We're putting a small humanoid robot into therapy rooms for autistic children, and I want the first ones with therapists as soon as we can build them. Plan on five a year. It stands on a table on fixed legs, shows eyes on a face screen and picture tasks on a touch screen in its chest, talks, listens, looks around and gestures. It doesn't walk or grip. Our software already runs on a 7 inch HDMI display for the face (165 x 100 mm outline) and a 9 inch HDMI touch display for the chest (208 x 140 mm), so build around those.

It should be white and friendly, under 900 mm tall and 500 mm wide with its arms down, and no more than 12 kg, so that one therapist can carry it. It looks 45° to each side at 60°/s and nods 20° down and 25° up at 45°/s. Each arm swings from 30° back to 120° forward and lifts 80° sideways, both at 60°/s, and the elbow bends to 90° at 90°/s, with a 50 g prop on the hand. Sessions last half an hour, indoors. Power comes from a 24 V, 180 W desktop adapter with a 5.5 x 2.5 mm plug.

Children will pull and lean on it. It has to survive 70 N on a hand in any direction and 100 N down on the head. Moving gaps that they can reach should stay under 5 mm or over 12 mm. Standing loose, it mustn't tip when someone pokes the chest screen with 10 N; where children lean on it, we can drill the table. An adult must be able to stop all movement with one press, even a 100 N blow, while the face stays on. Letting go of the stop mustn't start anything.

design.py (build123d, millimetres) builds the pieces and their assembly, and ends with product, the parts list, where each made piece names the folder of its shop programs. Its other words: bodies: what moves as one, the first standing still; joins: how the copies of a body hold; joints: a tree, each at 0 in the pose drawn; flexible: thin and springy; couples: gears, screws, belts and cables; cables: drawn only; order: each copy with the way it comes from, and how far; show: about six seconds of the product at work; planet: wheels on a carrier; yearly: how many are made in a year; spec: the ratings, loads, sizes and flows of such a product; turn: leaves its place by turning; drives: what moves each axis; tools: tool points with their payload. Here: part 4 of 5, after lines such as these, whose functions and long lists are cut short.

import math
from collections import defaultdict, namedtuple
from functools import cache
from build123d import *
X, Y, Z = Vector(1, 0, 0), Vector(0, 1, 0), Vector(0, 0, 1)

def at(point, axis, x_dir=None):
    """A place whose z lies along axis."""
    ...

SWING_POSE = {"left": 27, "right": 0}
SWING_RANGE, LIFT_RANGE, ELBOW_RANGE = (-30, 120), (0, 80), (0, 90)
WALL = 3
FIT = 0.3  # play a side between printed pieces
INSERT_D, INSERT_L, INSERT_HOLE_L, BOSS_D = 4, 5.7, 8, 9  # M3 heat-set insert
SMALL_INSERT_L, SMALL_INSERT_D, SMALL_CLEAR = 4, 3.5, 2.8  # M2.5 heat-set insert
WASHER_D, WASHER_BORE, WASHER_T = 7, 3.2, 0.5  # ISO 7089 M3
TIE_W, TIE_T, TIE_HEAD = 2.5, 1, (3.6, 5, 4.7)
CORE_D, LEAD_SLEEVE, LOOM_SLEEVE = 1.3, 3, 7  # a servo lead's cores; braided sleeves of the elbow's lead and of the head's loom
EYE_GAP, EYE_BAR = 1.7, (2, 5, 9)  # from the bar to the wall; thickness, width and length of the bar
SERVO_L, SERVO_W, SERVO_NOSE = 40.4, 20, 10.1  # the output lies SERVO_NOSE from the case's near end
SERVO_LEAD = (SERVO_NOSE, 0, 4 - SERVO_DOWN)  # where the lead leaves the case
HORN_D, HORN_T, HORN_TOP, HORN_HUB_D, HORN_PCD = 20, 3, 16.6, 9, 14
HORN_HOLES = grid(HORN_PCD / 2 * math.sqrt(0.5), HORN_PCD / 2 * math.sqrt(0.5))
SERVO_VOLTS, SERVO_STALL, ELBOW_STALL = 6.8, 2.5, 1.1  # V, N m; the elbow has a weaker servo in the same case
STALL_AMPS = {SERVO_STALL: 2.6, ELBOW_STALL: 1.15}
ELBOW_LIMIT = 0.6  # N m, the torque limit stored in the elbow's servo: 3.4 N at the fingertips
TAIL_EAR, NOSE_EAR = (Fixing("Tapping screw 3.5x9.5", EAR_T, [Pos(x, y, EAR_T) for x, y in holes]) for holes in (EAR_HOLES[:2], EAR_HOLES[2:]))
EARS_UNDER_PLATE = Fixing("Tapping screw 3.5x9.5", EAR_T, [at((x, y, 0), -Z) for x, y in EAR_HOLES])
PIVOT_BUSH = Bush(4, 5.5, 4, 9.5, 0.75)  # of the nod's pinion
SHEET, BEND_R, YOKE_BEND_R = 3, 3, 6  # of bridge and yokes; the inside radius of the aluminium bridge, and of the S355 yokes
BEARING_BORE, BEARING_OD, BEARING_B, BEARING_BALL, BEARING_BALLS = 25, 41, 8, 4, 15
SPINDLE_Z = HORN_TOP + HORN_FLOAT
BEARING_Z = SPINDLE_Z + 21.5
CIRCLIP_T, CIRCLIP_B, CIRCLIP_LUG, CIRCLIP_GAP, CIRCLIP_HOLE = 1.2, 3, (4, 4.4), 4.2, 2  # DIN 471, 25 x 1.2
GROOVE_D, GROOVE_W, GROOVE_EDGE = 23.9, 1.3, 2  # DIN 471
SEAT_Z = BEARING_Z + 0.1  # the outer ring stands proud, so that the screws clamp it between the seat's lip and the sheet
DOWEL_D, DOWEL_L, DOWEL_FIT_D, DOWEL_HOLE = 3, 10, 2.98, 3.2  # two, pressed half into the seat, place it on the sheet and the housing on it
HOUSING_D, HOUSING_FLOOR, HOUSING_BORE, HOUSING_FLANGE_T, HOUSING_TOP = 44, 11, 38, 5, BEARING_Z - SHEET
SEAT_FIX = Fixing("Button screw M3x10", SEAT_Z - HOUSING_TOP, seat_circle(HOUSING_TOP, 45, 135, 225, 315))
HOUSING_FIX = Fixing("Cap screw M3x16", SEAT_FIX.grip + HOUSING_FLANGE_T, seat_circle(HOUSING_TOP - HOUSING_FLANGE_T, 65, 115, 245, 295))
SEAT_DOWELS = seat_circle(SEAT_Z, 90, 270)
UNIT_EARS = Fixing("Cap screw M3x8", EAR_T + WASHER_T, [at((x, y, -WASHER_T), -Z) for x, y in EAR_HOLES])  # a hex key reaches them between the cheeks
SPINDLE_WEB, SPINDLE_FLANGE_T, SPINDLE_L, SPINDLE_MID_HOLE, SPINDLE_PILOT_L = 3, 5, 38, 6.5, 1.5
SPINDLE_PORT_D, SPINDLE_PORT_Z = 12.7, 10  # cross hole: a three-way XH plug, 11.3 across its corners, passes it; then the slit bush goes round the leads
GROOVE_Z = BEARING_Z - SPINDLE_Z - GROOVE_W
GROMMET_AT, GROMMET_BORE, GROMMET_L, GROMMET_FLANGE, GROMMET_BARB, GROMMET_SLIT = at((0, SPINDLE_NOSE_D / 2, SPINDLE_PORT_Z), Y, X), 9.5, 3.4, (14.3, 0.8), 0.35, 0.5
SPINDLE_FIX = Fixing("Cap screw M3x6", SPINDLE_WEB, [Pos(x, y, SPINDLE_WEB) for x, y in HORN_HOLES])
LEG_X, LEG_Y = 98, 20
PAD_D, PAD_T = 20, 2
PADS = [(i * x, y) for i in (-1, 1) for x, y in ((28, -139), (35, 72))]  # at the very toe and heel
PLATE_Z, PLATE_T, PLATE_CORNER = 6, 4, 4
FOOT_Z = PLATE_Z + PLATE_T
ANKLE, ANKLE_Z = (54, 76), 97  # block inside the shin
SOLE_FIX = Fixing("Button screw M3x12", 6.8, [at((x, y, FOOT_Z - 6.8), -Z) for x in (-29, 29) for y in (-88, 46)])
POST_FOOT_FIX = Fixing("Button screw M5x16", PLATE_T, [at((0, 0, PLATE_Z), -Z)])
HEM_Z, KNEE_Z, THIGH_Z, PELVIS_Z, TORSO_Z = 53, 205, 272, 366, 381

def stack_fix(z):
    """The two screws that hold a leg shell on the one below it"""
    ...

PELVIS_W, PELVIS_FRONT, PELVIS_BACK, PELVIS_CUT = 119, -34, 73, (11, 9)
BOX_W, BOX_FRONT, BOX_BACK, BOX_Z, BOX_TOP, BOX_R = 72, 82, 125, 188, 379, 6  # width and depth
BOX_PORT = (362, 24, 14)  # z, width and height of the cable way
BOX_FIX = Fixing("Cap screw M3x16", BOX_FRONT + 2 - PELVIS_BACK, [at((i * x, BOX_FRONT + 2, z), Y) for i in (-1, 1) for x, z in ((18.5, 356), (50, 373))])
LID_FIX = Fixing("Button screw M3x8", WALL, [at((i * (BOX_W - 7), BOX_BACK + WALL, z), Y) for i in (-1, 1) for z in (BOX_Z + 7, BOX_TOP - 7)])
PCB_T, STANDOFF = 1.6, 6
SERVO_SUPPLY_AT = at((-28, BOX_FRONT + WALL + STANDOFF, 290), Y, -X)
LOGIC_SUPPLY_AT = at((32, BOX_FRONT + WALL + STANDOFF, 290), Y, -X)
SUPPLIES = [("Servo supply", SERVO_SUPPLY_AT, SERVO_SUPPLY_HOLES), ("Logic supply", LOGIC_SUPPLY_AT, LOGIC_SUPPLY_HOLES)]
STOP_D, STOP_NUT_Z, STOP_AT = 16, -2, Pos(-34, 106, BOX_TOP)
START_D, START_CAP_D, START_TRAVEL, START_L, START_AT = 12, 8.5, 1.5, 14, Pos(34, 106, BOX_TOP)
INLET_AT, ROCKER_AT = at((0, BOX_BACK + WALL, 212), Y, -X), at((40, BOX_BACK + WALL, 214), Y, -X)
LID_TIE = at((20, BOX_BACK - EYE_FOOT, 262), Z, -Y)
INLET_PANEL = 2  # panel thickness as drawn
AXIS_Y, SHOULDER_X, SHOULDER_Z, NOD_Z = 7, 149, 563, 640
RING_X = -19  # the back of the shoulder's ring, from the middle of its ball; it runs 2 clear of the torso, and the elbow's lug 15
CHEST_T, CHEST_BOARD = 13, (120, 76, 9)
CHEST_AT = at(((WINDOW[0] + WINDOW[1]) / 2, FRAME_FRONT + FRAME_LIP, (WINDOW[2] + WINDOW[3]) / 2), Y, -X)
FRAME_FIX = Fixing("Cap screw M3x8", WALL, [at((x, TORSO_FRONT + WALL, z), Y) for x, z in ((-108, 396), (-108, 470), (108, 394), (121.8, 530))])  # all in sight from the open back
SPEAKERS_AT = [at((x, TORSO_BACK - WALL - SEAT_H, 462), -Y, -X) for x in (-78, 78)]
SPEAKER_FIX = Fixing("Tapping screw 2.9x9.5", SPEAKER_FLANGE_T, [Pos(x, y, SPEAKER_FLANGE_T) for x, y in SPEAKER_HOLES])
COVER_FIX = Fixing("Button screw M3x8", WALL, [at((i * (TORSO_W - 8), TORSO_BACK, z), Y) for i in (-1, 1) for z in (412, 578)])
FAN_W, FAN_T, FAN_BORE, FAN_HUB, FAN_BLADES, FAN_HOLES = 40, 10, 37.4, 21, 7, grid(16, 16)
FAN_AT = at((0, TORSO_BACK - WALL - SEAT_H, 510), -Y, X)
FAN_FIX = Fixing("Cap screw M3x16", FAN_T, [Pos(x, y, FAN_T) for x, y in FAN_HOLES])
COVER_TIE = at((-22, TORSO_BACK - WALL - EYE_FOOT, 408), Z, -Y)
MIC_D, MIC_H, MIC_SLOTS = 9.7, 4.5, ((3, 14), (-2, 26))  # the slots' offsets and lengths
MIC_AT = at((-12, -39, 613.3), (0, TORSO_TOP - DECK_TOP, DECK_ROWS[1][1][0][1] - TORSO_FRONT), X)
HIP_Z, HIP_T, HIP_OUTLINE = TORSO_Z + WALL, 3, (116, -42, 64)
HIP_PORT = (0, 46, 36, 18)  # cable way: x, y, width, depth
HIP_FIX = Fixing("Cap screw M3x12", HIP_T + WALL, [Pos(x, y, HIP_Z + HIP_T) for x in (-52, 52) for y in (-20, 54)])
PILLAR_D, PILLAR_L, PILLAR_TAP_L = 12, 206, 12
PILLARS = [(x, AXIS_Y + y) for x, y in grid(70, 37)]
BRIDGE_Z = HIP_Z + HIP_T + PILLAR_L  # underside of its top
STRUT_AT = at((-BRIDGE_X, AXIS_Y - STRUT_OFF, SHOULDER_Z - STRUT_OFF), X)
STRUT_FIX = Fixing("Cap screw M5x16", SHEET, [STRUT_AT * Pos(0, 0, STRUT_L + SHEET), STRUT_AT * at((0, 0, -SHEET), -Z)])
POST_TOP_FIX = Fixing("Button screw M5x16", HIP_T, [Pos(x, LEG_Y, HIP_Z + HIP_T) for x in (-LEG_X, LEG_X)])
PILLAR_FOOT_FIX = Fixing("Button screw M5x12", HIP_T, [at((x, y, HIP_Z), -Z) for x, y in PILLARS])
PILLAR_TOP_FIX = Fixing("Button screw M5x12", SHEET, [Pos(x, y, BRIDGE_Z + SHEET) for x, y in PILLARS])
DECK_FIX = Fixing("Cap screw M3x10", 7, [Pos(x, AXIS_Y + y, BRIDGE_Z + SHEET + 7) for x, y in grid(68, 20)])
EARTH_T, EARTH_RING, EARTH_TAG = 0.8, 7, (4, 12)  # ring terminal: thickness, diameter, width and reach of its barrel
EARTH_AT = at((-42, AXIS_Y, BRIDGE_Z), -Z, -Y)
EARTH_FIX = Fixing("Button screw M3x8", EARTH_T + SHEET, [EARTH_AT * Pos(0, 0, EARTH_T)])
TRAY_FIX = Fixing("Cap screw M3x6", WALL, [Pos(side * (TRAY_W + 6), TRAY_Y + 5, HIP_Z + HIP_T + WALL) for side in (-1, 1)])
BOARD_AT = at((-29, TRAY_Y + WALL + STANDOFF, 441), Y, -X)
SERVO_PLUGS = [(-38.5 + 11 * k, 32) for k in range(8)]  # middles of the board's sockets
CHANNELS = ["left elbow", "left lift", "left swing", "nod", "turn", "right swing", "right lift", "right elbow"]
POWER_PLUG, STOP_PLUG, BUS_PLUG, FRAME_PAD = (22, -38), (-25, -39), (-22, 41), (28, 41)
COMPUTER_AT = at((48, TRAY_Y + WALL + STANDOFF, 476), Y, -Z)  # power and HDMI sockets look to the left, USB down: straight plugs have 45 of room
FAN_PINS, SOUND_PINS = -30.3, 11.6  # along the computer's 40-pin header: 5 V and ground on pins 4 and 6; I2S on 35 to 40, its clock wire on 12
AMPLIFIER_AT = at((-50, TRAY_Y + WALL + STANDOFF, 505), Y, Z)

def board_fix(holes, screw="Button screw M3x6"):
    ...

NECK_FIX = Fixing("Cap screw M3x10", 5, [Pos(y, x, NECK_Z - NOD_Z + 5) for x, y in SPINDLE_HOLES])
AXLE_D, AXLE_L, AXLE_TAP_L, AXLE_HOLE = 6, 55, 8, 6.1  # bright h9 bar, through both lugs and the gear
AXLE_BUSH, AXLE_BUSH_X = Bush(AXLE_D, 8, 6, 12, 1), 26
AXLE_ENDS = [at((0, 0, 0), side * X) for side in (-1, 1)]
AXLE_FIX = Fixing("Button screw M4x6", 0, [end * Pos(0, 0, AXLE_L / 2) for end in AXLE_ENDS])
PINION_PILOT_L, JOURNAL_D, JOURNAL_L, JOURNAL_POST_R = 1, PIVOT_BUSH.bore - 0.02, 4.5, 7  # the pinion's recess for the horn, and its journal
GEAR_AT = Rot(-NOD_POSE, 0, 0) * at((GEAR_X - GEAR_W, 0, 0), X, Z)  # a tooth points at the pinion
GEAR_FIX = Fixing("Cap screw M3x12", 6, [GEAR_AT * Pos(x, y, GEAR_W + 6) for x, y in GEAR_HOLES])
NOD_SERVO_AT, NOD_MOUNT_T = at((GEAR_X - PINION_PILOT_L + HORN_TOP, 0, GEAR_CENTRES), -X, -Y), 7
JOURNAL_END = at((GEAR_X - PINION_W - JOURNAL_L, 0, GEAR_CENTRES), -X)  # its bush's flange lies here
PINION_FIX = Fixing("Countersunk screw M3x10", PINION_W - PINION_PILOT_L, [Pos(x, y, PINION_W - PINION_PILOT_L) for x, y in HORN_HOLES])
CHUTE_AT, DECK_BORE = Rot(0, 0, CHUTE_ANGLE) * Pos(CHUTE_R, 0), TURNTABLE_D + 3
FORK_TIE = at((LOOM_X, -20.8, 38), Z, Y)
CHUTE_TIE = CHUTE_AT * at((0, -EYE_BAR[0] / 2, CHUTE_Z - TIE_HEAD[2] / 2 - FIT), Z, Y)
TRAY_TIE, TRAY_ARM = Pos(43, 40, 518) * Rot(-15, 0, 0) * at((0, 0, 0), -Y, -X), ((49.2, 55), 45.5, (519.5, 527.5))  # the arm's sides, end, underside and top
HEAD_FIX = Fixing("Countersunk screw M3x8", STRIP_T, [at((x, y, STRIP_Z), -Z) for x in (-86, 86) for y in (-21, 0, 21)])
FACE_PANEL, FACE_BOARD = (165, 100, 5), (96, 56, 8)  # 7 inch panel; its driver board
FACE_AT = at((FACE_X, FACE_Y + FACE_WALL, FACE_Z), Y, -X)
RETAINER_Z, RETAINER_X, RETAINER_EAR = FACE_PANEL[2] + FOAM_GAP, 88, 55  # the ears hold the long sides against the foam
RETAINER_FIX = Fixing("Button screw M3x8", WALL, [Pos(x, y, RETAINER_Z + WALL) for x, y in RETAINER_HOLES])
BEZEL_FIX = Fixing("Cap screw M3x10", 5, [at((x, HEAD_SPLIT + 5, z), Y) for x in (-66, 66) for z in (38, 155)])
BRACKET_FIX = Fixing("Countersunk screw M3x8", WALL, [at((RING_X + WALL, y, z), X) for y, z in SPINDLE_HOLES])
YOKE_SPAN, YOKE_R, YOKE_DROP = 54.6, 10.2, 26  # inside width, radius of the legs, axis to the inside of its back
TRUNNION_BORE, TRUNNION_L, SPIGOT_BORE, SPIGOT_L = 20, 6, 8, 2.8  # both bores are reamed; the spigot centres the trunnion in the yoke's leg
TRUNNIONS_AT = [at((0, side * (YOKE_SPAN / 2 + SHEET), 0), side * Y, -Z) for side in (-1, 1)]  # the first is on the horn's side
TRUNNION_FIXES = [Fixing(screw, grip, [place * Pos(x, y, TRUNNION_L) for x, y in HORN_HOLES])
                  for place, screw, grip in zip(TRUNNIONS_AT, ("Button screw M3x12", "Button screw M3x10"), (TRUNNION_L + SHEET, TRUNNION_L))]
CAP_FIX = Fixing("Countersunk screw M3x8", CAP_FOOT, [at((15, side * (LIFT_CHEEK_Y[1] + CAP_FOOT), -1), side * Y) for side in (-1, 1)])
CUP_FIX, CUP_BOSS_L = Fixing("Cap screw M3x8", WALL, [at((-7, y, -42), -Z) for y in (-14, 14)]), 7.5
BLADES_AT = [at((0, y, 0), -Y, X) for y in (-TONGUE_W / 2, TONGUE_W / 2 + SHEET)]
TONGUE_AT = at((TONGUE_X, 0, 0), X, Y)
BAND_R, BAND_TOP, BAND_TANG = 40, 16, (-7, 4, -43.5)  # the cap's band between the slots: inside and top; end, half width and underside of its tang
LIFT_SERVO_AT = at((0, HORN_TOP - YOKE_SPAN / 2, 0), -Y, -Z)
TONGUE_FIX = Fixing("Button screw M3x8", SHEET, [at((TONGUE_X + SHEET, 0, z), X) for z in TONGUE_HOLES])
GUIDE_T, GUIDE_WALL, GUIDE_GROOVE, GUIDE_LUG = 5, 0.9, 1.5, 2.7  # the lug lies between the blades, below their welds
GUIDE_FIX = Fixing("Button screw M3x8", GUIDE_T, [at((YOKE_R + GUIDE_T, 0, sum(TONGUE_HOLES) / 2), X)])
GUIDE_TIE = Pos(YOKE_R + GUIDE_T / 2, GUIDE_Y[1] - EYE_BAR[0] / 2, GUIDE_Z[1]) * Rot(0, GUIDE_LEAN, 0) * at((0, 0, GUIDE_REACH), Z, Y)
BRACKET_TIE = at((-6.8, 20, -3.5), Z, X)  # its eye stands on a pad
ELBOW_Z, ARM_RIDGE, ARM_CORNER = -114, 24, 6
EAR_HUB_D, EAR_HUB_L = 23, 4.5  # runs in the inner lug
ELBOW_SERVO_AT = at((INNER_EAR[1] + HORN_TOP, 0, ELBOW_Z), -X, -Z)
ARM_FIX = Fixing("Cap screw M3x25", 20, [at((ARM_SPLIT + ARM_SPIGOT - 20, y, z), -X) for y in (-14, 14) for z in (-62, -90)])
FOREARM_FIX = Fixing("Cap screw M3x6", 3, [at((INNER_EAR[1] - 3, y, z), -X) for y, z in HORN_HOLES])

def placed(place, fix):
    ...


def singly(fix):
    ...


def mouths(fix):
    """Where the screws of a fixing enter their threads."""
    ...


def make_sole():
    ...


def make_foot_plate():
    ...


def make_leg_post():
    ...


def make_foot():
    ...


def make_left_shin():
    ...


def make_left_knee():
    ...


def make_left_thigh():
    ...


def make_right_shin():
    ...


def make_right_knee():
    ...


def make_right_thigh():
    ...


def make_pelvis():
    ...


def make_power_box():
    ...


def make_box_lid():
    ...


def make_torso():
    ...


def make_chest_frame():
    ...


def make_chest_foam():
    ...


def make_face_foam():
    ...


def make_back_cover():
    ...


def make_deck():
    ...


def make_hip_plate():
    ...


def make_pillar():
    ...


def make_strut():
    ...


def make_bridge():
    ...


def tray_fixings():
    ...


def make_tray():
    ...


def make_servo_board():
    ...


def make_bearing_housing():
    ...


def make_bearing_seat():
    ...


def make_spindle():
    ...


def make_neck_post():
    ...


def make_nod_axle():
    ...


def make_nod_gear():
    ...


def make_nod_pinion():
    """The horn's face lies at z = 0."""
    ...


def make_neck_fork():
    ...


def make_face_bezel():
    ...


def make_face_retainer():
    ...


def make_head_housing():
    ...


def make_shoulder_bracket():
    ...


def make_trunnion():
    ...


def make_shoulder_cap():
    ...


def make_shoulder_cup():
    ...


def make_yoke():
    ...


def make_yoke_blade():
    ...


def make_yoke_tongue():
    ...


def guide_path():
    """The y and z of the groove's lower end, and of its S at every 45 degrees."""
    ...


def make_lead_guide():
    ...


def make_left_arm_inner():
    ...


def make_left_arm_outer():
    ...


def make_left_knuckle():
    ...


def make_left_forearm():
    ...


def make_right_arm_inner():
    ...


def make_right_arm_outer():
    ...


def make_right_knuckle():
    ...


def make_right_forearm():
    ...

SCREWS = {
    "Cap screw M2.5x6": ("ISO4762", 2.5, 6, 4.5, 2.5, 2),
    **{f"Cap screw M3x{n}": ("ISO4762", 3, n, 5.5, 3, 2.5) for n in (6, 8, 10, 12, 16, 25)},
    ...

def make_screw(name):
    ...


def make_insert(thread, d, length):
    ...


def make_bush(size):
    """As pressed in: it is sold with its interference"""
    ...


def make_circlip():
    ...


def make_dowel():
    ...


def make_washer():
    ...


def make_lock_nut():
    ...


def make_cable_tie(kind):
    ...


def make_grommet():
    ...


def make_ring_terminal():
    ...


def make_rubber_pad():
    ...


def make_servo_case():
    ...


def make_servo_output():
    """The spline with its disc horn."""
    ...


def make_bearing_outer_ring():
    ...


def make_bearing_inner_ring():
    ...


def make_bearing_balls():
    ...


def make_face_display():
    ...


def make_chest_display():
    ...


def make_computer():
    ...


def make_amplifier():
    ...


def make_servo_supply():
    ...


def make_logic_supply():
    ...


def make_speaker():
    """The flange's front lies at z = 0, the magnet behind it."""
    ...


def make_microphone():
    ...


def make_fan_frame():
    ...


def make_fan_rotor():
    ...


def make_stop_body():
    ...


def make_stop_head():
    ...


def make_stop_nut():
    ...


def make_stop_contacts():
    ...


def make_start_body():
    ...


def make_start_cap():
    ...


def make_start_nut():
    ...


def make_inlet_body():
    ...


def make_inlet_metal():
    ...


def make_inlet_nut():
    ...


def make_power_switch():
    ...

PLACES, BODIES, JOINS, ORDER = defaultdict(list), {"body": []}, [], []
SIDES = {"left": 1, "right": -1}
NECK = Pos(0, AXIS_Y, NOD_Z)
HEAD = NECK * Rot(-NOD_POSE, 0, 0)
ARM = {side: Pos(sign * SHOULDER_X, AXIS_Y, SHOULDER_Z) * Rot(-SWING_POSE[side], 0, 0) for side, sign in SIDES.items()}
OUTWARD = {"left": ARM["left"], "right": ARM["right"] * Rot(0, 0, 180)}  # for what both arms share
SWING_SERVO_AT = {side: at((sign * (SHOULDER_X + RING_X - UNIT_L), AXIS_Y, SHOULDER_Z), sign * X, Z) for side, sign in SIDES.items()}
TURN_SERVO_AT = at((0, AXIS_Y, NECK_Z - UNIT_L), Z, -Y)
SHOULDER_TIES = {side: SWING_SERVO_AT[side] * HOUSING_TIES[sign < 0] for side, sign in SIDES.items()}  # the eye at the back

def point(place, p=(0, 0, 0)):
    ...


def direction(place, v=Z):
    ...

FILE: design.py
def copies(piece, body, *places):
    """Notes down copies of a piece on a body, and gives their names."""
    first = len(PLACES[piece]) + 1
    PLACES[piece] += places
    names = [f"{piece}-{first + k}" for k in range(len(places))]
    BODIES.setdefault(body, []).extend(names)
    return names


def put(names, way=None, travel=0):
    return {"put": names, "from": list(way), "travel": travel} if way else {"put": names}


def group(name, *steps):
    """What is built aside first."""
    ORDER.append({"group": name, "steps": list(steps)})
    return ["@" + name]


def joined(names, host, how):
    JOINS.extend([name, host[0], how] for name in names)
    return names


def screws(fix, body, frame=Pos(), reach=2):
    seats = placed(frame, fix).seats
    return put(copies(fix.screw, body, *seats), direction(seats[0]), SCREWS[fix.screw][2] + reach)


def inserts(fix, body, host, frame=Pos()):
    places = mouths(placed(frame, fix))
    return put(joined(copies("Insert M2.5" if "M2.5" in fix.screw else "Insert M3", body, *places), host, "press"), direction(places[0]), INSERT_L + 1)


def tie(place, body, host, kind="Cable tie"):
    return {"put": joined(copies(kind, body, place), host, "tie"), "in_place": "tied"}


SERVOS = {}


def servo(joint, case_body, case_at, output_body, output_at=None):
    kind = "Elbow servo" if "elbow" in joint else "Servo"
    SERVOS[joint] = copies(f"{kind} case", case_body, case_at) + copies(f"{kind} output", output_body, output_at or case_at)
    return SERVOS[joint]


def build_leg(side):
    leg = Pos(SIDES[side] * LEG_X, LEG_Y, 0)
    sole, foot = copies("Sole", "body", leg), copies("Foot", "body", leg)
    foot = group(f"{side} foot", put(foot), inserts(SOLE_FIX, "body", foot, leg), inserts(stack_fix(ANKLE_Z), "body", foot, leg))
    steps = [put(sole), put(copies("Foot plate", "body", leg * Pos(0, 0, PLATE_Z)), Z, 10), put(foot, Z, 10), screws(SOLE_FIX, "body", leg)]
    for part, floor, top in (("shin", ANKLE_Z, KNEE_Z), ("knee", KNEE_Z, THIGH_Z), ("thigh", THIGH_Z, PELVIS_Z)):
        shell = copies(f"{side.title()} {part}", "body", leg)
        steps += [put(group(f"{side} {part}", put(shell), inserts(stack_fix(top), "body", shell, leg)), Z, 60), screws(stack_fix(floor), "body", leg)]
    pads = copies("Rubber pad", "body", *(leg * Pos(x, y, PAD_T) for x, y in PADS))
    return group(f"{side} leg", *steps, put(copies("Leg post", "body", leg * Pos(0, 0, FOOT_Z)), Z, HIP_Z), screws(POST_FOOT_FIX, "body", leg), put(joined(pads, sole, "glue"), -Z, 5))


def build_pelvis():
    pelvis = copies("Pelvis", "body", Pos())
    steps = [put(group("pelvis", put(pelvis), inserts(HIP_FIX, "body", pelvis), inserts(BOX_FIX, "body", pelvis)))]
    for side, sign in SIDES.items():
        steps += [put(build_leg(side), -Z, 45), screws(stack_fix(PELVIS_Z), "body", Pos(sign * LEG_X, LEG_Y))]
    return group("legs", *steps)


def build_torso():
    torso, frame = copies("Torso", "body", Pos()), copies("Chest frame", "body", Pos())
    screen = copies("Chest display", "body", CHEST_AT)
    foam = joined(copies("Chest foam", "body", CHEST_AT * Pos(0, 0, CHEST_T)), screen, "glue")
    chest = group("chest", put(frame), inserts(FRAME_FIX, "body", frame), put(screen, Y, 25), put(foam, Y, 10))
    return group("torso", put(torso), inserts(COVER_FIX, "body", torso), put(chest, -Y, 25), screws(FRAME_FIX, "body"))


def build_frame():
    pillars = copies("Pillar", "body", *(Pos(x, y, HIP_Z + HIP_T) for x, y in PILLARS))
    return group("frame", put(copies("Hip plate", "body", Pos(0, 0, HIP_Z))), put(pillars, Z, 10), screws(PILLAR_FOOT_FIX, "body"))


def build_tray():
    tray = copies("Tray", "body", Pos())
    steps = [put(tray)]
    for piece, place, fix in zip(("Servo board", "Computer", "Amplifier"), (BOARD_AT, COMPUTER_AT, AMPLIFIER_AT), tray_fixings()):
        steps += [inserts(fix, "body", tray), put(copies(piece, "body", place), Y, 10), screws(fix, "body")]
    return group("tray", *steps)


def build_unit(joint, unit, spindle_at, body, tie_at=None):
    """The steps that put a turning unit on the bridge: seat and spindle from outside as one, then housing and servo from inside, the ear screws last."""
    axis, inward, ring = direction(unit), direction(unit, -Z), unit * Pos(0, 0, BEARING_Z)
    bearing = copies("Bearing outer ring", "body", ring) + copies("Bearing balls", "body", ring) + copies("Bearing inner ring", body, ring)
    seat, housing, spindle = copies("Bearing seat", "body", unit * Pos(0, 0, SEAT_Z)), copies("Bearing housing", "body", unit), copies("Spindle", body, spindle_at)
    dowels = joined(copies("Dowel", "body", *(unit * place * Pos(0, 0, -DOWEL_L / 2) for place in SEAT_DOWELS)), seat, "press")
    clip = joined(copies("Circlip", body, spindle_at * Pos(0, 0, GROOVE_Z + GROOVE_W - CIRCLIP_T)), spindle, "snap")
    hub = group(f"{joint} hub", put(seat), put(dowels, inward, DOWEL_L), put(bearing, inward, BEARING_B + DOWEL_L), put(spindle, axis, SPINDLE_L + 2), put(clip, inward, GROOVE_Z + 5))
    steps = [put(hub, axis, BEARING_Z - SPINDLE_Z + 3), screws(SEAT_FIX, "body", unit)]
    if tie_at is not None:  # leads pass through the spindle
        steps.append(put(joined(copies("Grommet", body, spindle_at * GROMMET_AT), spindle, "snap"), direction(spindle_at, Y), GROMMET_L + 1))
    drive = servo(joint, "body", unit, body, spindle_at * Pos(0, 0, -HORN_TOP))  # centred, and the spindle held at the same angle by its flange
    mount = group(f"{joint} housing", put(housing), inserts(UNIT_EARS, "body", housing, unit))
    washers = put(copies("Washer", "body", *(unit * seat * Pos(0, 0, -WASHER_T) for seat in UNIT_EARS.seats)), inward, 2)
    ties = [] if tie_at is None else [tie(tie_at, "body", housing)]
    return [*steps, put(mount, inward, HOUSING_TOP - SPINDLE_Z + 3), screws(HOUSING_FIX, "body", unit, reach=HOUSING_TOP),
            put(drive, inward, HORN_TOP + 2), screws(SPINDLE_FIX, body, spindle_at), washers, screws(UNIT_EARS, "body", unit), *ties]


def build_forearm(side):
    """Servo and knuckle go between the forearm's ears, and all three slide along the axis into the outer half of the upper arm."""
    out, arm, fore, elbow = OUTWARD[side], f"{side} upper arm", f"{side} forearm", Pos(0, 0, ELBOW_Z)
    half, forearm = copies(f"{side.title()} arm outer", arm, ARM[side]), copies(f"{side.title()} forearm", fore, ARM[side] * elbow)
    drive = group(f"{side} elbow drive", put(copies(f"{side.title()} knuckle", arm, ARM[side] * elbow)),
                  put(servo(f"{side} elbow", arm, out * ELBOW_SERVO_AT, fore), direction(out), 30), screws(NOSE_EAR, arm, out * ELBOW_SERVO_AT, reach=HORN_TOP))
    hand = group(f"{side} hand", put(forearm), put(drive, direction(out), 40), screws(FOREARM_FIX, fore, out * elbow, reach=2 * EAR_HUB_L))
    return group(f"{side} elbow", put(half), inserts(ARM_FIX, arm, half, out), put(hand, direction(out, -X), 45), screws(TAIL_EAR, arm, out * ELBOW_SERVO_AT))


def build_arm(side):
    out, ball, arm = OUTWARD[side], f"{side} shoulder", f"{side} upper arm"
    outward, down, under_stop = direction(out, X), direction(out, -Z), direction(out * Rot(0, -LIFT_RANGE[1], 0), -Z)
    bracket, yoke, guide = copies("Shoulder bracket", ball, out), copies("Yoke", arm, out), copies("Lead guide", arm, out)
    blades = joined(copies("Yoke blade", arm, *(out * place for place in BLADES_AT)), yoke, "weld")
    tongue = copies("Yoke tongue", arm, out * TONGUE_AT)
    joined(blades, tongue, "weld")
    cup, cap, half = copies("Shoulder cup", ball, out), copies("Shoulder cap", ball, out), copies(f"{side.title()} arm inner", arm, ARM[side])
    bracket_inserts = *(inserts(fix, ball, bracket, out) for fix in singly(CAP_FIX)), inserts(CUP_FIX, ball, bracket, out)
    trunnions = [step for place, fix in zip(TRUNNIONS_AT, TRUNNION_FIXES) for step in (put(copies("Trunnion", arm, out * place), direction(out * place), 2 * TRUNNION_L), screws(fix, arm, out))]
    return [*build_unit(f"{side} swing", SWING_SERVO_AT[side], out * at((RING_X - SPINDLE_L, 0, 0), X, Y), ball, SHOULDER_TIES[side]),
            put(group(f"{side} bracket", put(bracket), *bracket_inserts), outward, 20), screws(BRACKET_FIX, ball, out),
            put(servo(f"{side} lift", ball, out * LIFT_SERVO_AT, arm), under_stop, 45),
            put(group(f"{side} yoke", put(yoke), put(blades, down, 10), put(tongue, outward, 10)), under_stop, 45), *trunnions, screws(TAIL_EAR, ball, out * LIFT_SERVO_AT),
            put(guide, outward, 25), screws(GUIDE_FIX, arm, out), tie(out * GUIDE_TIE, arm, guide, "Lead tie"), tie(out * BRACKET_TIE, ball, bracket, "Lead tie"),
            put(cap, outward, 65), *(screws(fix, ball, out) for fix in singly(CAP_FIX)), put(cup, down, 90), screws(CUP_FIX, ball, out),
            put(group(f"{side} inner half", put(half), inserts(TONGUE_FIX, arm, half, out)), down, 55), screws(TONGUE_FIX, arm, out),
            put(build_forearm(side), outward, 60), screws(ARM_FIX, arm, out, reach=SHOULDER_X - 25)]


def build_girdle():
    bridge = put(copies("Bridge", "body", Pos(0, AXIS_Y, BRIDGE_Z)))
    earth = put(copies("Ring terminal", "body", EARTH_AT), -Z, 5), screws(EARTH_FIX, "body"), put(copies("Lock nut", "body", EARTH_AT * at((0, 0, -SHEET), -Z)), Z, 8)
    strut = put(copies("Strut", "body", STRUT_AT), -Z, 20), *(screws(fix, "body") for fix in singly(STRUT_FIX))
    return group("girdle", bridge, *strut, *build_arm("left"), *build_arm("right"), *earth, *build_unit("turn", TURN_SERVO_AT, TURN_SERVO_AT * Pos(0, 0, SPINDLE_Z), "neck"))


def build_neck():
    """The axle centres the gear while its screws are tightened."""
    return group("neck", put(copies("Neck post", "neck", NECK)), put(copies("Nod gear", "neck", NECK * GEAR_AT), Z, 40), screws(GEAR_FIX, "neck", NECK))


def build_deck():
    deck = copies("Deck", "body", Pos())
    return group("deck", put(deck), put(joined(copies("Microphone", "body", MIC_AT * Pos(0, 0, -WALL)), deck, "glue"), direction(MIC_AT, -Z), 8))


def build_face():
    face, back = HEAD * FACE_AT, direction(HEAD, Y)
    bezel, screen = copies("Face bezel", "head", HEAD), copies("Face display", "head", face)
    foam = joined(copies("Face foam", "head", face * Pos(0, 0, FACE_PANEL[2])), screen, "glue")
    return group("face", put(bezel), inserts(RETAINER_FIX, "head", bezel, face), inserts(BEZEL_FIX, "head", bezel, HEAD), put(screen, back, 20), put(foam, back, 15),
                 put(copies("Face retainer", "head", face * Pos(0, 0, RETAINER_Z)), back, 15), screws(RETAINER_FIX, "head", face))


def build_head():
    drive = HEAD * NOD_SERVO_AT
    housing, fork, horn = copies("Head housing", "head", HEAD), copies("Neck fork", "head", HEAD), drive * Pos(0, 0, HORN_TOP)
    bushes = [put(joined(copies("Axle bush", "head", HEAD * end * Pos(0, 0, AXLE_BUSH_X)), fork, "press"), direction(end), 16) for end in AXLE_ENDS]
    bushes.append(put(joined(copies("Pivot bush", "head", HEAD * JOURNAL_END), fork, "press"), -X, PIVOT_BUSH.length + 1))
    geared = group("nod drive", put(servo("nod", "head", drive, "nod pinion")), put(copies("Nod pinion", "nod pinion", horn), -X, 5), screws(PINION_FIX, "nod pinion", horn))
    fork = group("fork", put(fork), *bushes, {"put": geared, "path": [[JOURNAL_L - FIT, 0, 0], direction(HEAD, Z * 40)]}, screws(EARS_UNDER_PLATE, "head", drive))
    return group("head", put(housing), inserts(HEAD_FIX, "head", housing, HEAD), put(fork, direction(HEAD, -Z), 50), screws(HEAD_FIX, "head", HEAD))


def build_power_box():
    box = copies("Power box", "body", Pos())
    steps = [put(box), inserts(LID_FIX, "body", box)]
    for piece, place, holes in SUPPLIES:
        steps += [inserts(board_fix(holes), "body", box, place), put(copies(piece, "body", place), Y, 45), screws(board_fix(holes), "body", place)]
    return group("power box", *steps,
                 put(copies("Stop body", "body", STOP_AT) + copies("Stop head", "stop button", STOP_AT), Z, 12), put(copies("Stop nut", "body", STOP_AT * Pos(0, 0, -WALL - STOP_NUT_Z)), -Z, 10), put(copies("Stop contacts", "body", STOP_AT), -Z, 10),
                 put(copies("Start body", "body", START_AT) + copies("Start cap", "start button", START_AT), Z, START_L + 6), put(copies("Start nut", "body", START_AT), -Z, START_L + 4))


def build_lid():
    lid = copies("Box lid", "body", Pos())
    return group("lid", put(lid), put(copies("Inlet body", "body", INLET_AT) + copies("Inlet metal", "body", INLET_AT), Y, 22), put(copies("Inlet nut", "body", INLET_AT * Pos(0, 0, INLET_PANEL - WALL)), -Y, 18),
                 put(joined(copies("Power switch", "body", ROCKER_AT), lid, "snap"), Y, 25), tie(LID_TIE, "body", lid))


def build_back():
    cover = copies("Back cover", "body", Pos())
    return group("back", put(cover), inserts(FAN_FIX, "body", cover, FAN_AT), put(copies("Fan frame", "body", FAN_AT) + copies("Fan rotor", "fan", FAN_AT), -Y, 10), screws(FAN_FIX, "body", FAN_AT),
                 put(copies("Speaker", "body", *SPEAKERS_AT), -Y, 10), *(screws(SPEAKER_FIX, "body", place) for place in SPEAKERS_AT),
                 tie(COVER_TIE, "body", cover))

# Horn, gear, axle, trunnion, spindle, strut and bearing seat screws go in with medium threadlocker
MAIN_STEPS = [
    put(build_pelvis()),
    put(build_torso(), Z, 20),
    put(build_frame(), Z, 220), screws(HIP_FIX, "body"), screws(POST_TOP_FIX, "body"),
    put(build_tray(), Z, 220), screws(TRAY_FIX, "body", reach=PILLAR_L),
    put(build_girdle(), Z, 100), screws(PILLAR_TOP_FIX, "body"),
    put(build_neck(), Z, 10), screws(NECK_FIX, "neck", NECK),
    tie(NECK * CHUTE_TIE, "neck", ["Neck post-1"], "Loom tie"), tie(TRAY_TIE, "body", ["Tray-1"], "Loom tie"),
    put(build_deck(), Z, 70), screws(DECK_FIX, "body", reach=20),
    put(build_head(), direction(HEAD), 45), put(copies("Nod axle", "neck", NECK * at((-AXLE_L / 2, 0, 0), X)), X, AXLE_L + 10),
    *(screws(fix, "neck", NECK, reach=10) for fix in singly(AXLE_FIX)),
    tie(HEAD * FORK_TIE, "head", ["Neck fork-1"], "Loom tie"), put(build_face(), direction(HEAD, -Y), 20), screws(BEZEL_FIX, "head", HEAD),
    put(build_power_box(), Y, 20), screws(BOX_FIX, "body"),
    put(build_lid(), Y, 30), screws(LID_FIX, "body"),
    {"put": build_back(), "path": [[0, 10, 0], [0, 0, 28], [0, 40, 0]]}, screws(COVER_FIX, "body"),  # over the stop button, and down in front of it
]


# ================================================================ cables
def along(body, frame, *points, row=None):
    """Stops on a cable's way; where row is given, its cores lie side by side in that direction."""
    return [(body, Vector(point(frame, p)), None if row is None else Vector(direction(frame, row))) for p in points]


def fixed(*points):
    return along("body", Pos(), *points)


def bearings(stops):
    """The way ahead and the way across at each stop; the cores follow them without twisting."""
    runs = [b[1] - a[1] for a, b in zip(stops, stops[1:])]
    ways = [(a / a.dot(a) + b / b.dot(b)).normalized() for a, b in zip([runs[0], *runs], [*runs, runs[-1]])]
    across = [max((ways[0].cross(axis) for axis in (Y, Z, X)), key=lambda v: round(v.length, 1))]
    for way in ways:
        across.append((across[-1] - way * across[-1].dot(way)).normalized())
    return zip(stops, ways, across[1:])


def cable(d, colours, *stretches):
    """Cores of the diameter d in a round bunch, one for each colour."""
    colours = colours.split()
    step = 2 * math.pi / len(colours)
    r = d / 2 / math.sin(step / 2) if len(colours) > 1 else 0
    cores = [{"d": d, "finish": f"{colour} plastic", "through": []} for colour in colours]
    for (body, spot, row), way, side in bearings([stop for stretch in stretches for stop in stretch]):
        offsets = [(side * math.cos(k * step) + way.cross(side) * math.sin(k * step)) * r for k in range(len(cores))]
        if row is not None:
            ranks = sorted(offsets, key=row.dot)
            offsets = [row * d * (ranks.index(offset) - (len(cores) - 1) / 2) for offset in offsets]
        for core, offset in zip(cores, offsets):
            core["through"].append([body, point(Pos(spot + offset)), [round(v, 3) for v in way]])
    return cores


def servo_lead(joint, body, place, *stretches):
    """A three-core lead from the servo's case to its socket on the board."""
    x, y = SERVO_PLUGS[CHANNELS.index(joint)]
    start = along(body, place, SERVO_LEAD, (SERVO_NOSE + 0.5, 0, SERVO_LEAD[2]))
    return cable(CORE_D, "brown red orange", start, *stretches, along("body", BOARD_AT, (x, y + 22, 21), (x, y + 6, 20), (x, y, 12), (x, y, 8)))


def through_tie(body, place, dx, dy):
    return along(body, place, (dx, dy, -TIE_W), (dx, dy, TIE_W))


def through_shoulder(side, lane):
    """Along the bracket's channel into the spindle, out of its cross hole, round its nose to the housing's window, and in a bow to the tie."""
    sign, ball, port = SIDES[side], f"{side} shoulder", RING_X - SPINDLE_L + SPINDLE_PORT_Z
    window = Pos(sign * (SHOULDER_X + port - 3 + lane), AXIS_Y, SHOULDER_Z)
    return [*along(ball, OUTWARD[side], (-12.2, 4.5 + lane, -11), (-13.5, 3 + lane, -3), (-19, lane, 0)), *along(ball, OUTWARD[side] * Pos(port, lane), (8, 0, 1), (1.5, 0, 6), (0, 0, 12.5)),
            *along(ball, ARM[side], (sign * (port - 1 + lane), 4, 16.5)),
            *along("body", window * Rot(-52 - SWING_POSE[side] / 2, 0, 0), (0, 0, 16.5)), *along("body", window, (0, 21, 1.5), (0, 32, 1), (-sign, 43, 10), (-sign * 7, 42, 22), (-sign * 14, 32, 17)),
            *through_tie("body", SHOULDER_TIES[side], 1 + lane, 0)[::-1], *fixed((sign * 83, 35 + lane, 538), (sign * 74, 31 + lane, 518 + 2 * lane))]


def over_lift(side):
    """The sleeved arch of the elbow's lead, 68 long from tie to tie."""
    ball, arm, out = f"{side} shoulder", f"{side} upper arm", OUTWARD[side]
    return [*through_tie(arm, out * GUIDE_TIE, EYE_BAR[0] / 2, 0), *along(arm, out, (22.5, 18.6, -16), (24, 19, -2.5), (16, 19.4, 9)),
            *along(ball, out, (-5.2, 20, 1.5)), *through_tie(ball, out * BRACKET_TIE, EYE_BAR[0] / 2, 0)[::-1]]


def arm_leads(side):
    sign, ball, arm, out = SIDES[side], f"{side} shoulder", f"{side} upper arm", OUTWARD[side]
    up_the_arm = [(43.7, 0.3, -127.5), (40.7, 1.5, -128.8), (38, 6, -128.3), (37.6, 11.2, -124.4), (37.6, 12, -118), (37.6, 11.9, -100), (37.6, 11.8, -82), (35, 6 + 3 * sign, -72), (27, 6 * sign, -67), (18, 8.6 * sign, -64.5), (13.4, 8.6 * sign, -60.5)]
    mouth, *bends = guide_path()
    groove = along(arm, out, *((YOKE_R + (GUIDE_T - GUIDE_WALL) / 2, y, z) for y, z in ((mouth[0], mouth[1] - 1), mouth, (mouth[0], -BAND_R), *bends)), row=X)
    return [servo_lead(f"{side} swing", "body", SWING_SERVO_AT[side], along("body", Pos(sign * 52, 0, 0), (sign, 12, 582), (sign * 3, 22, 577), (sign * 7, 27, 556), (sign * 9, 31, 524), (-sign * 4, 34, 508))),
            servo_lead(f"{side} lift", ball, out * LIFT_SERVO_AT, along(ball, out, (-3, 10, -17), (-9, 6.5, -17)), through_shoulder(side, 1.4)),
            servo_lead(f"{side} elbow", arm, out * ELBOW_SERVO_AT, along(arm, ARM[side], *((sign * x, y, z) for x, y, z in up_the_arm)), groove, over_lift(side),
                       along(ball, out, (-5.5, 18.5, -14), (-5.5, 13, -21), (-7, 6, -21.7), (-10.8, 3, -17.5)), through_shoulder(side, -1.4)),
            cable(LEAD_SLEEVE, "black", over_lift(side))]


def through_neck(u=0, v=0):
    """A lane of the head's loom, from the tie on the fork over the nod axis and down the chute to the tie on the tray."""
    def tied(body, place):
        return through_tie(body, place, EYE_BAR[0] / 2, 0)[::-1]

    stops = [*tied("head", HEAD * FORK_TIE), *along("head", HEAD, (35.9, -19, 29), (35.2, -12.6, 15.6), (34, 0.4, 0)),
             *along("neck", NECK * CHUTE_AT, (0, 0, -16), (0, 0, -20), (0, 0, -40)), *tied("neck", NECK * CHUTE_TIE), *along("neck", NECK, (33.4, 3.1, -63.7)),
             *along("body", NECK, (38.3, -1.1, -106.8), (39.7, 3.9, -112.2), (41.5, 17.3, -118.4)), *tied("body", TRAY_TIE)]
    return [(body, spot + side * u + way.cross(side) * v, row) for (body, spot, row), way, side in bearings(stops)]


def from_cover(k):
    """Through the tie on the back cover, and in a loop that lets the cover be laid aside."""
    turn = math.radians(120 * k)
    dx, dy = 1.4 * math.cos(turn), 1.4 * math.sin(turn)
    loop = [(-29, 67, 397), (-60, 65, 395), (-98, 60, 403), (-100, 58, 426), (-62, 57, 430)]
    return [*fixed((-20 + dx, 64 + dy, 424)), *through_tie("body", COVER_TIE, 1 + dy / 2, dx)[::-1], *fixed(*((x, y + 2 * dy, z + 2 * dx) for x, y, z in loop))]


def through_pelvis(x, dz):
    """From the power box through the pelvis and up through the hip plate."""
    z, y = BOX_PORT[0] + dz, HIP_PORT[1] + dz
    return fixed((x, BOX_FRONT + 14 + dz, z - 8), (x, BOX_FRONT - 2, z), (x, PELVIS_BACK - 11, z), (x, y + 2, z + 11), (x, y, HIP_Z + 4))


def five_volts(x, dz, *stretches):
    return cable(1.6, "red black", along("body", LOGIC_SUPPLY_AT, (4 - x, 30, 7 + dz / 2), (4 - x, 38, 7 + dz / 2)), through_pelvis(x, dz), *stretches)


def button_wires(place, tag_x, tag_z, lane, colour):
    """From a button's two tags to the stop circuit's socket."""
    side = math.copysign(1, lane)
    return [cable(1.4, colour, along("body", place, (k * tag_x, 0, tag_z), (k * tag_x - side, 2, tag_z - 7)), fixed((side * 18, 113 + k, 340 + side * k)), through_pelvis(lane + k, 3.5), fixed((lane + k, 42, 400)),
                  along("body", BOARD_AT, *((STOP_PLUG[0] - side * 2.5 - k * 1.25, STOP_PLUG[1], z) for z in (18, 8)))) for k in (-1, 1)]


def power_cables():
    def inputs(k, x):
        _, place, holes = SUPPLIES[k]
        return along("body", place, (x, -holes[-1][1] - 12, 8), (x, -holes[-1][1] - 3, 8))

    def from_lid(lane):
        """Through the tie on the lid, and in a loop that lets the lid be laid aside."""
        return [*fixed((20 + lane, 110, 240)), *through_tie("body", LID_TIE, 1, lane), *fixed(*((x, y + lane, z) for x, y, z in ((24, 114, 300), (42, 113, 312), (58, 111, 294), (56, 108, 246), (10, 103, 234))))]

    inlet, switch = (along("body", place, tag, (*tag[:2], tag[2] - 4)) for place, tag in ((INLET_AT, (0, 0, -17)), (ROCKER_AT, (0, -3.5, -20))))
    out = [cable(2.2, "red", inlet, fixed((9, 96, 210), (31, 94, 209)), switch[::-1]),
           cable(2.2, "red", along("body", ROCKER_AT, (0, 3.5, -20), (2, 6, -27)), from_lid(1.2), inputs(0, -3)),
           cable(2.2, "black", along("body", INLET_AT, (0, -4, -17), (-2, -7, -24)), fixed((12, 101, 212)), from_lid(-1.2), inputs(0, 3)),
           *(cable(1.6, colour, inputs(0, x + 2)[::-1], fixed((2, 96 + x / 2, 243 - x)), inputs(1, -x)) for x, colour in ((-3, "red"), (3, "black")))]
    for x, colour in ((-3.6, "red"), (3.6, "black")):
        plug = along("body", BOARD_AT, (POWER_PLUG[0] + x, POWER_PLUG[1], 28), (POWER_PLUG[0] + x, POWER_PLUG[1], 14))
        out.append(cable(3.4, colour, along("body", SERVO_SUPPLY_AT, (x, 32, 8), (x - 2, 44, 8)), through_pelvis(-8 - x / 2, 0), fixed((-18 - x / 2, 52, 403 - x / 2), (-39 - x / 2, 55 + x / 2, 405)), plug))
    return out + button_wires(STOP_AT, 4.4, -32, -4, "red") + button_wires(START_AT, 2.5, -START_L - 3, 4, "blue")


def signal_cables():
    def face(x):
        return along("head", HEAD * FACE_AT, *((x, 8 - FACE_BOARD[1] / 2, FACE_PANEL[2] + FACE_BOARD[2] + z) for z in (0, 20)))

    def chest(x):
        return along("body", CHEST_AT, *((x, 8 - CHEST_BOARD[1] / 2, CHEST_T + CHEST_BOARD[2] + z) for z in (0, 18)))

    def computer(x):
        """A straight plug in a socket on its left edge."""
        return along("body", COMPUTER_AT, (x, -52, 3), (x, -28.5, 3))

    return [
        servo_lead("turn", "body", TURN_SERVO_AT, fixed((-4, -9.5, 532), (-12, -6, 529), (-17, 10, 529), (-28, 30, 520))),
        cable(LOOM_SLEEVE, "black", through_neck()),
        servo_lead("nod", "head", HEAD * NOD_SERVO_AT, along("head", HEAD, (48, -17.5, 33), (49, -19, 44), (44, -19, 50), (38.5, -19, 46)), through_neck(-0.9, -1.75), fixed((39, 52, 515), (26, 56, 515), (0, 46, 515))),
        cable(3.6, "black", face(0), along("head", HEAD, (14, 14, 88), (36, 10, 80), (37, -14, 60)), through_neck(1.55, 0), fixed((48, 57, 513), (66, 63, 508), (92, 55, 500), (112, 38, 492)), computer(-16.5)),
        cable(3.6, "black", chest(0), fixed((28, -14, 448), (64, -13, 464), (98, -16, 472), (116, -1, 477)), computer(-3)),
        cable(3, "black", chest(-25), fixed((52, -16, 432), (84, -10, 416), (95, 14, 405), (78, 33, 399), (57, 28, 399)), along("body", COMPUTER_AT, (66, -1, 9), (44.5, -1, 9))),
        five_volts(7, 0, fixed((22, 42, 404), (60, 34, 414), (100, 28, 440), (119, 20, 478), (115, 16, 502)), computer(-31)),
        five_volts(2, 0, fixed((8, 50, 410), (30, 54, 470), (39, 57, 500), (41, 52, 513)), through_neck(-1.35, 1.2)[::-1], along("head", HEAD, (32, -14, 58), (24, 6, 70), (-8, 8, 70)), face(-25)[::-1]),
        five_volts(4, -3.5, fixed((-12, 42, 412), (-50, 42, 436), (-68, 30, 452), (-86, 24, 480), (-88, 19, 502)), along("body", AMPLIFIER_AT, (4, -29, 5), (4, -21.5, 5))),
        five_volts(-2, -3.5, fixed((-12, 37, 395), (-60, 33, 394), (-84, 31, 398), (-91, 10, 410), (-80, -12, 420), (-28, -16, 435)), chest(25)[::-1]),
        cable(1.2, "black white green blue", along("body", COMPUTER_AT, (-24, 24.5, 10), (-23, 26, 15)), fixed((8, 30, 490)), along("body", BOARD_AT, (BUS_PLUG[0] - 2, BUS_PLUG[1] + 1, 14), (*BUS_PLUG, 8))),
        cable(2.4, "grey", along("body", COMPUTER_AT, (SOUND_PINS, 24.5, 10), (SOUND_PINS, 31, 19)), fixed((2, 40, 472), (-30, 40, 490)), along("body", AMPLIFIER_AT, (-8, 6, 16), (-10, 0, 8.6))),
        cable(1.2, "red black", along("body", FAN_AT, (0, -FAN_W / 2, 3), (0, -26, 5)), fixed((-18, 64, 468)), from_cover(0), fixed((-30, 54, 448), (12, 46, 490)), along("body", COMPUTER_AT, (FAN_PINS, 25, 22), (FAN_PINS, 24.5, 10))),
        *(cable(1.3, "red black", along("body", place, (0, -16, 9), (0, -24, 12)), fixed(*way), from_cover(k), fixed((x - 32, 50, 456), (x - 10, 44, 490 + x), (x / 2 - 14, 26, 505 + x)), along("body", AMPLIFIER_AT, (x, 28, 6), (x, 21.5, 5)))
          for place, way, x, k in zip(SPEAKERS_AT, ([(-52, 60, 488), (-30, 62, 450)], [(50, 60, 486), (24, 63, 440), (0, 64, 432)]), (-3, -9), (1, 2))),
        cable(1.6, "green", along("body", BOARD_AT, (*FRAME_PAD, PCB_T), (*FRAME_PAD, 9)), fixed((-58, 29, 494), (-42, 27, 528), (-40, 2, 562), (-42, -15, 581)), along("body", EARTH_AT, (EARTH_TAG[1] + 5, 0, 4), (EARTH_TAG[1], 0, 2.2), (EARTH_TAG[1] / 2, 0, 2.2))),
        cable(0.9, "white black", along("body", MIC_AT, (0, 0, -WALL - MIC_H), (0, 0, -WALL - MIC_H - 5)), fixed((-12, -31, 596), (-18, -30, 560), (-24, -25, 531), (-26, -6, 525), (-22, 11, 525), (-18, 17, 514)), along("body", AMPLIFIER_AT, (3, 27, 5), (3, 21.5, 5))),
    ]


if __name__ == "__main__":
    assembly = Compound(children=[
        *[place * make_sole() for place in PLACES["Sole"]],  # Sole
        *[place * make_foot() for place in PLACES["Foot"]],  # Foot
        PLACES["Pelvis"][0] * make_pelvis(),  # Pelvis-1
        PLACES["Power box"][0] * make_power_box(),  # Power box-1
        PLACES["Box lid"][0] * make_box_lid(),  # Box lid-1
        PLACES["Torso"][0] * make_torso(),  # Torso-1
        PLACES["Chest frame"][0] * make_chest_frame(),  # Chest frame-1
        PLACES["Back cover"][0] * make_back_cover(),  # Back cover-1
        PLACES["Deck"][0] * make_deck(),  # Deck-1
        PLACES["Tray"][0] * make_tray(),  # Tray-1
        *[place * make_bearing_housing() for place in PLACES["Bearing housing"]],  # Bearing housing
        PLACES["Neck post"][0] * make_neck_post(),  # Neck post-1
        PLACES["Neck fork"][0] * make_neck_fork(),  # Neck fork-1
        PLACES["Face bezel"][0] * make_face_bezel(),  # Face bezel-1
        PLACES["Face retainer"][0] * make_face_retainer(),  # Face retainer-1
        PLACES["Head housing"][0] * make_head_housing(),  # Head housing-1
        *[place * make_shoulder_bracket() for place in PLACES["Shoulder bracket"]],  # Shoulder bracket
        *[place * make_shoulder_cap() for place in PLACES["Shoulder cap"]],  # Shoulder cap
        *[place * make_shoulder_cup() for place in PLACES["Shoulder cup"]],  # Shoulder cup
        *[place * make_lead_guide() for place in PLACES["Lead guide"]],  # Lead guide
        PLACES["Left shin"][0] * make_left_shin(),  # Left shin-1
        PLACES["Left knee"][0] * make_left_knee(),  # Left knee-1
        PLACES["Left thigh"][0] * make_left_thigh(),  # Left thigh-1
        PLACES["Left arm inner"][0] * make_left_arm_inner(),  # Left arm inner-1
        PLACES["Left arm outer"][0] * make_left_arm_outer(),  # Left arm outer-1
        PLACES["Left knuckle"][0] * make_left_knuckle(),  # Left knuckle-1
        PLACES["Left forearm"][0] * make_left_forearm(),  # Left forearm-1
        PLACES["Right shin"][0] * make_right_shin(),  # Right shin-1
        PLACES["Right knee"][0] * make_right_knee(),  # Right knee-1
        PLACES["Right thigh"][0] * make_right_thigh(),  # Right thigh-1
        PLACES["Right arm inner"][0] * make_right_arm_inner(),  # Right arm inner-1
        PLACES["Right arm outer"][0] * make_right_arm_outer(),  # Right arm outer-1
        PLACES["Right knuckle"][0] * make_right_knuckle(),  # Right knuckle-1
        PLACES["Right forearm"][0] * make_right_forearm(),  # Right forearm-1
        *[place * make_foot_plate() for place in PLACES["Foot plate"]],  # Foot plate
        *[place * make_yoke() for place in PLACES["Yoke"]],  # Yoke
        *[place * make_yoke_blade() for place in PLACES["Yoke blade"]],  # Yoke blade
        *[place * make_yoke_tongue() for place in PLACES["Yoke tongue"]],  # Yoke tongue
        PLACES["Nod axle"][0] * make_nod_axle(),  # Nod axle-1
        PLACES["Hip plate"][0] * make_hip_plate(),  # Hip plate-1
        PLACES["Bridge"][0] * make_bridge(),  # Bridge-1
        *[place * make_leg_post() for place in PLACES["Leg post"]],  # Leg post
        *[place * make_pillar() for place in PLACES["Pillar"]],  # Pillar
        PLACES["Strut"][0] * make_strut(),  # Strut-1
        *[place * make_spindle() for place in PLACES["Spindle"]],  # Spindle
        *[place * make_bearing_seat() for place in PLACES["Bearing seat"]],  # Bearing seat
        *[place * make_trunnion() for place in PLACES["Trunnion"]],  # Trunnion
        PLACES["Nod gear"][0] * make_nod_gear(),  # Nod gear-1
        PLACES["Nod pinion"][0] * make_nod_pinion(),  # Nod pinion-1
        PLACES["Chest foam"][0] * make_chest_foam(),  # Chest foam-1
        PLACES["Face foam"][0] * make_face_foam(),  # Face foam-1
        PLACES["Servo board"][0] * make_servo_board(),  # Servo board-1
        *[place * make_screw("Cap screw M2.5x6") for place in PLACES["Cap screw M2.5x6"]],  # Cap screw M2.5x6
        *[place * make_screw("Cap screw M3x6") for place in PLACES["Cap screw M3x6"]],  # Cap screw M3x6
        *[place * make_screw("Cap screw M3x8") for place in PLACES["Cap screw M3x8"]],  # Cap screw M3x8
        *[place * make_screw("Cap screw M3x10") for place in PLACES["Cap screw M3x10"]],  # Cap screw M3x10
        *[place * make_screw("Cap screw M3x12") for place in PLACES["Cap screw M3x12"]],  # Cap screw M3x12
        *[place * make_screw("Cap screw M3x16") for place in PLACES["Cap screw M3x16"]],  # Cap screw M3x16
        *[place * make_screw("Cap screw M3x25") for place in PLACES["Cap screw M3x25"]],  # Cap screw M3x25
        *[place * make_screw("Cap screw M5x16") for place in PLACES["Cap screw M5x16"]],  # Cap screw M5x16
        *[place * make_screw("Button screw M3x6") for place in PLACES["Button screw M3x6"]],  # Button screw M3x6
        *[place * make_screw("Button screw M3x8") for place in PLACES["Button screw M3x8"]],  # Button screw M3x8
        *[place * make_screw("Button screw M3x10") for place in PLACES["Button screw M3x10"]],  # Button screw M3x10
        *[place * make_screw("Button screw M3x12") for place in PLACES["Button screw M3x12"]],  # Button screw M3x12
        *[place * make_screw("Button screw M4x6") for place in PLACES["Button screw M4x6"]],  # Button screw M4x6
        *[place * make_screw("Button screw M5x12") for place in PLACES["Button screw M5x12"]],  # Button screw M5x12
        *[place * make_screw("Button screw M5x16") for place in PLACES["Button screw M5x16"]],  # Button screw M5x16
        *[place * make_screw("Countersunk screw M3x8") for place in PLACES["Countersunk screw M3x8"]],  # Countersunk screw M3x8
        *[place * make_screw("Countersunk screw M3x10") for place in PLACES["Countersunk screw M3x10"]],  # Countersunk screw M3x10
        *[place * make_screw("Tapping screw 3.5x9.5") for place in PLACES["Tapping screw 3.5x9.5"]],  # Tapping screw 3.5x9.5
        *[place * make_screw("Tapping screw 2.9x9.5") for place in PLACES["Tapping screw 2.9x9.5"]],  # Tapping screw 2.9x9.5
        *[place * make_insert(3, INSERT_D, INSERT_L) for place in PLACES["Insert M3"]],  # Insert M3
        *[place * make_insert(2.5, SMALL_INSERT_D, SMALL_INSERT_L) for place in PLACES["Insert M2.5"]],  # Insert M2.5
        PLACES["Lock nut"][0] * make_lock_nut(),  # Lock nut-1
        *[place * make_washer() for place in PLACES["Washer"]],  # Washer
        *[place * make_dowel() for place in PLACES["Dowel"]],  # Dowel
        *[place * make_rubber_pad() for place in PLACES["Rubber pad"]],  # Rubber pad
        *[place * make_bush(PIVOT_BUSH) for place in PLACES["Pivot bush"]],  # Pivot bush
        *[place * make_bush(AXLE_BUSH) for place in PLACES["Axle bush"]],  # Axle bush
        *[place * make_circlip() for place in PLACES["Circlip"]],  # Circlip
        *[place * make_grommet() for place in PLACES["Grommet"]],  # Grommet
        *[place * make_cable_tie("Cable tie") for place in PLACES["Cable tie"]],  # Cable tie
        *[place * make_cable_tie("Lead tie") for place in PLACES["Lead tie"]],  # Lead tie
        *[place * make_cable_tie("Loom tie") for place in PLACES["Loom tie"]],  # Loom tie
        PLACES["Ring terminal"][0] * make_ring_terminal(),  # Ring terminal-1
        *[place * make_servo_case() for place in PLACES["Servo case"]],  # Servo case
        *[place * make_servo_output() for place in PLACES["Servo output"]],  # Servo output
        *[place * make_servo_case() for place in PLACES["Elbow servo case"]],  # Elbow servo case
        *[place * make_servo_output() for place in PLACES["Elbow servo output"]],  # Elbow servo output
        *[place * make_bearing_outer_ring() for place in PLACES["Bearing outer ring"]],  # Bearing outer ring
        *[place * make_bearing_inner_ring() for place in PLACES["Bearing inner ring"]],  # Bearing inner ring
        *[place * make_bearing_balls() for place in PLACES["Bearing balls"]],  # Bearing balls
        PLACES["Face display"][0] * make_face_display(),  # Face display-1
        PLACES["Chest display"][0] * make_chest_display(),  # Chest display-1
        PLACES["Computer"][0] * make_computer(),  # Computer-1
        PLACES["Amplifier"][0] * make_amplifier(),  # Amplifier-1
        PLACES["Servo supply"][0] * make_servo_supply(),  # Servo supply-1
        PLACES["Logic supply"][0] * make_logic_supply(),  # Logic supply-1
        *[place * make_speaker() for place in PLACES["Speaker"]],  # Speaker
        PLACES["Microphone"][0] * make_microphone(),  # Microphone-1
        PLACES["Fan frame"][0] * make_fan_frame(),  # Fan frame-1
        PLACES["Fan rotor"][0] * make_fan_rotor(),  # Fan rotor-1
        PLACES["Stop body"][0] * make_stop_body(),  # Stop body-1
        PLACES["Stop head"][0] * make_stop_head(),  # Stop head-1
        PLACES["Stop nut"][0] * make_stop_nut(),  # Stop nut-1
        PLACES["Stop contacts"][0] * make_stop_contacts(),  # Stop contacts-1
        PLACES["Start body"][0] * make_start_body(),  # Start body-1
        PLACES["Start cap"][0] * make_start_cap(),  # Start cap-1
        PLACES["Start nut"][0] * make_start_nut(),  # Start nut-1
        PLACES["Inlet body"][0] * make_inlet_body(),  # Inlet body-1
        PLACES["Inlet metal"][0] * make_inlet_metal(),  # Inlet metal-1
        PLACES["Inlet nut"][0] * make_inlet_nut(),  # Inlet nut-1
        PLACES["Power switch"][0] * make_power_switch(),  # Power switch-1
    ])


def made(piece, material, finish, **more):
    return {"folder": piece.lower().replace(" ", "_"), "material": material, "finish": finish, **more}


def bought(name, material, finish, grams, *threads):
    return {"bought": name, "material": material, "finish": finish, "grams": grams, **({"threads": list(threads)} if threads else {})}


def thread(male, d, pitch, z0, z1, x=0, y=0):
    return {"male": male, "d": d, "pitch": pitch, "from": [x, y, z0], "to": [x, y, z1]}


def hinge(name, on, moves, place, axis, limits=None, pose=0):
    return {"name": name, "type": "hinge", "on": on, "moves": moves, "at": point(place), "axis": direction(place, axis), **({"range": [v - pose for v in limits]} if limits else {})}


SHELLS = ["Sole", "Foot", "Pelvis", "Power box", "Box lid", "Torso", "Chest frame", "Back cover", "Deck", "Tray", "Bearing housing", "Neck post", "Neck fork", "Face bezel", "Face retainer", "Head housing",
          "Shoulder bracket", "Shoulder cap", "Shoulder cup", "Lead guide", *(f"{side.title()} {part}" for side in SIDES for part in ("shin", "knee", "thigh", "arm inner", "arm outer", "forearm"))]
BUS = "serial bus at 3.3 V, reports angle, load and temperature, limits its torque, cuts out when overloaded or hot"
SERVO = f"hobby bus servo standard 60 g, metal gears, 270 deg, {SERVO_STALL} N m and {STALL_AMPS[SERVO_STALL]} A at {SERVO_VOLTS} V, {BUS}, with 25T disc horn"
ELBOW_SERVO = f"hobby bus servo standard 55 g, metal gears, 180 deg, {ELBOW_STALL} N m and {STALL_AMPS[ELBOW_STALL]} A at {SERVO_VOLTS} V, {BUS}, set to {ELBOW_LIMIT} N m, with 25T disc horn"
HORN_THREADS = [thread(False, 3, 0.5, HORN_TOP, HORN_TOP - HORN_T, x, y) for x, y in HORN_HOLES]
BEARING = "thin section bearing 25 x 41 x 8, four-point, 2.9 kN"
FAN = "axial fan 40 x 40 x 10, 5 V, 11 m3/h"
STOP = "emergency stop button 16 mm, 30 mm head, twist release, 1 NC"
START = "push button 12 mm, momentary, 1 NO, 2 A, with nut"
INLET = "DC barrel socket, panel 5.5 x 2.5, M12, 24 V 10 A"

product = {
    "name": "Therapy humanoid with face and chest screens",
    "yearly": 5,
    "pieces": {
        **{piece: made(piece, "PA12", "white plastic") for piece in SHELLS},
        **{piece: made(piece, "PA12", "dark grey plastic") for piece in ("Left knuckle", "Right knuckle")},  # dyed
        "Foot plate": made("Foot plate", "mild steel S235", "zinc steel"),
        **{piece: made(piece, "structural steel S355", "zinc steel") for piece in ("Yoke", "Yoke blade", "Yoke tongue")},
        "Nod axle": made("Nod axle", "stainless steel 303", "stainless steel"),
        **{piece: made(piece, "aluminium 5052-H32", "aluminium") for piece in ("Hip plate", "Bridge")},
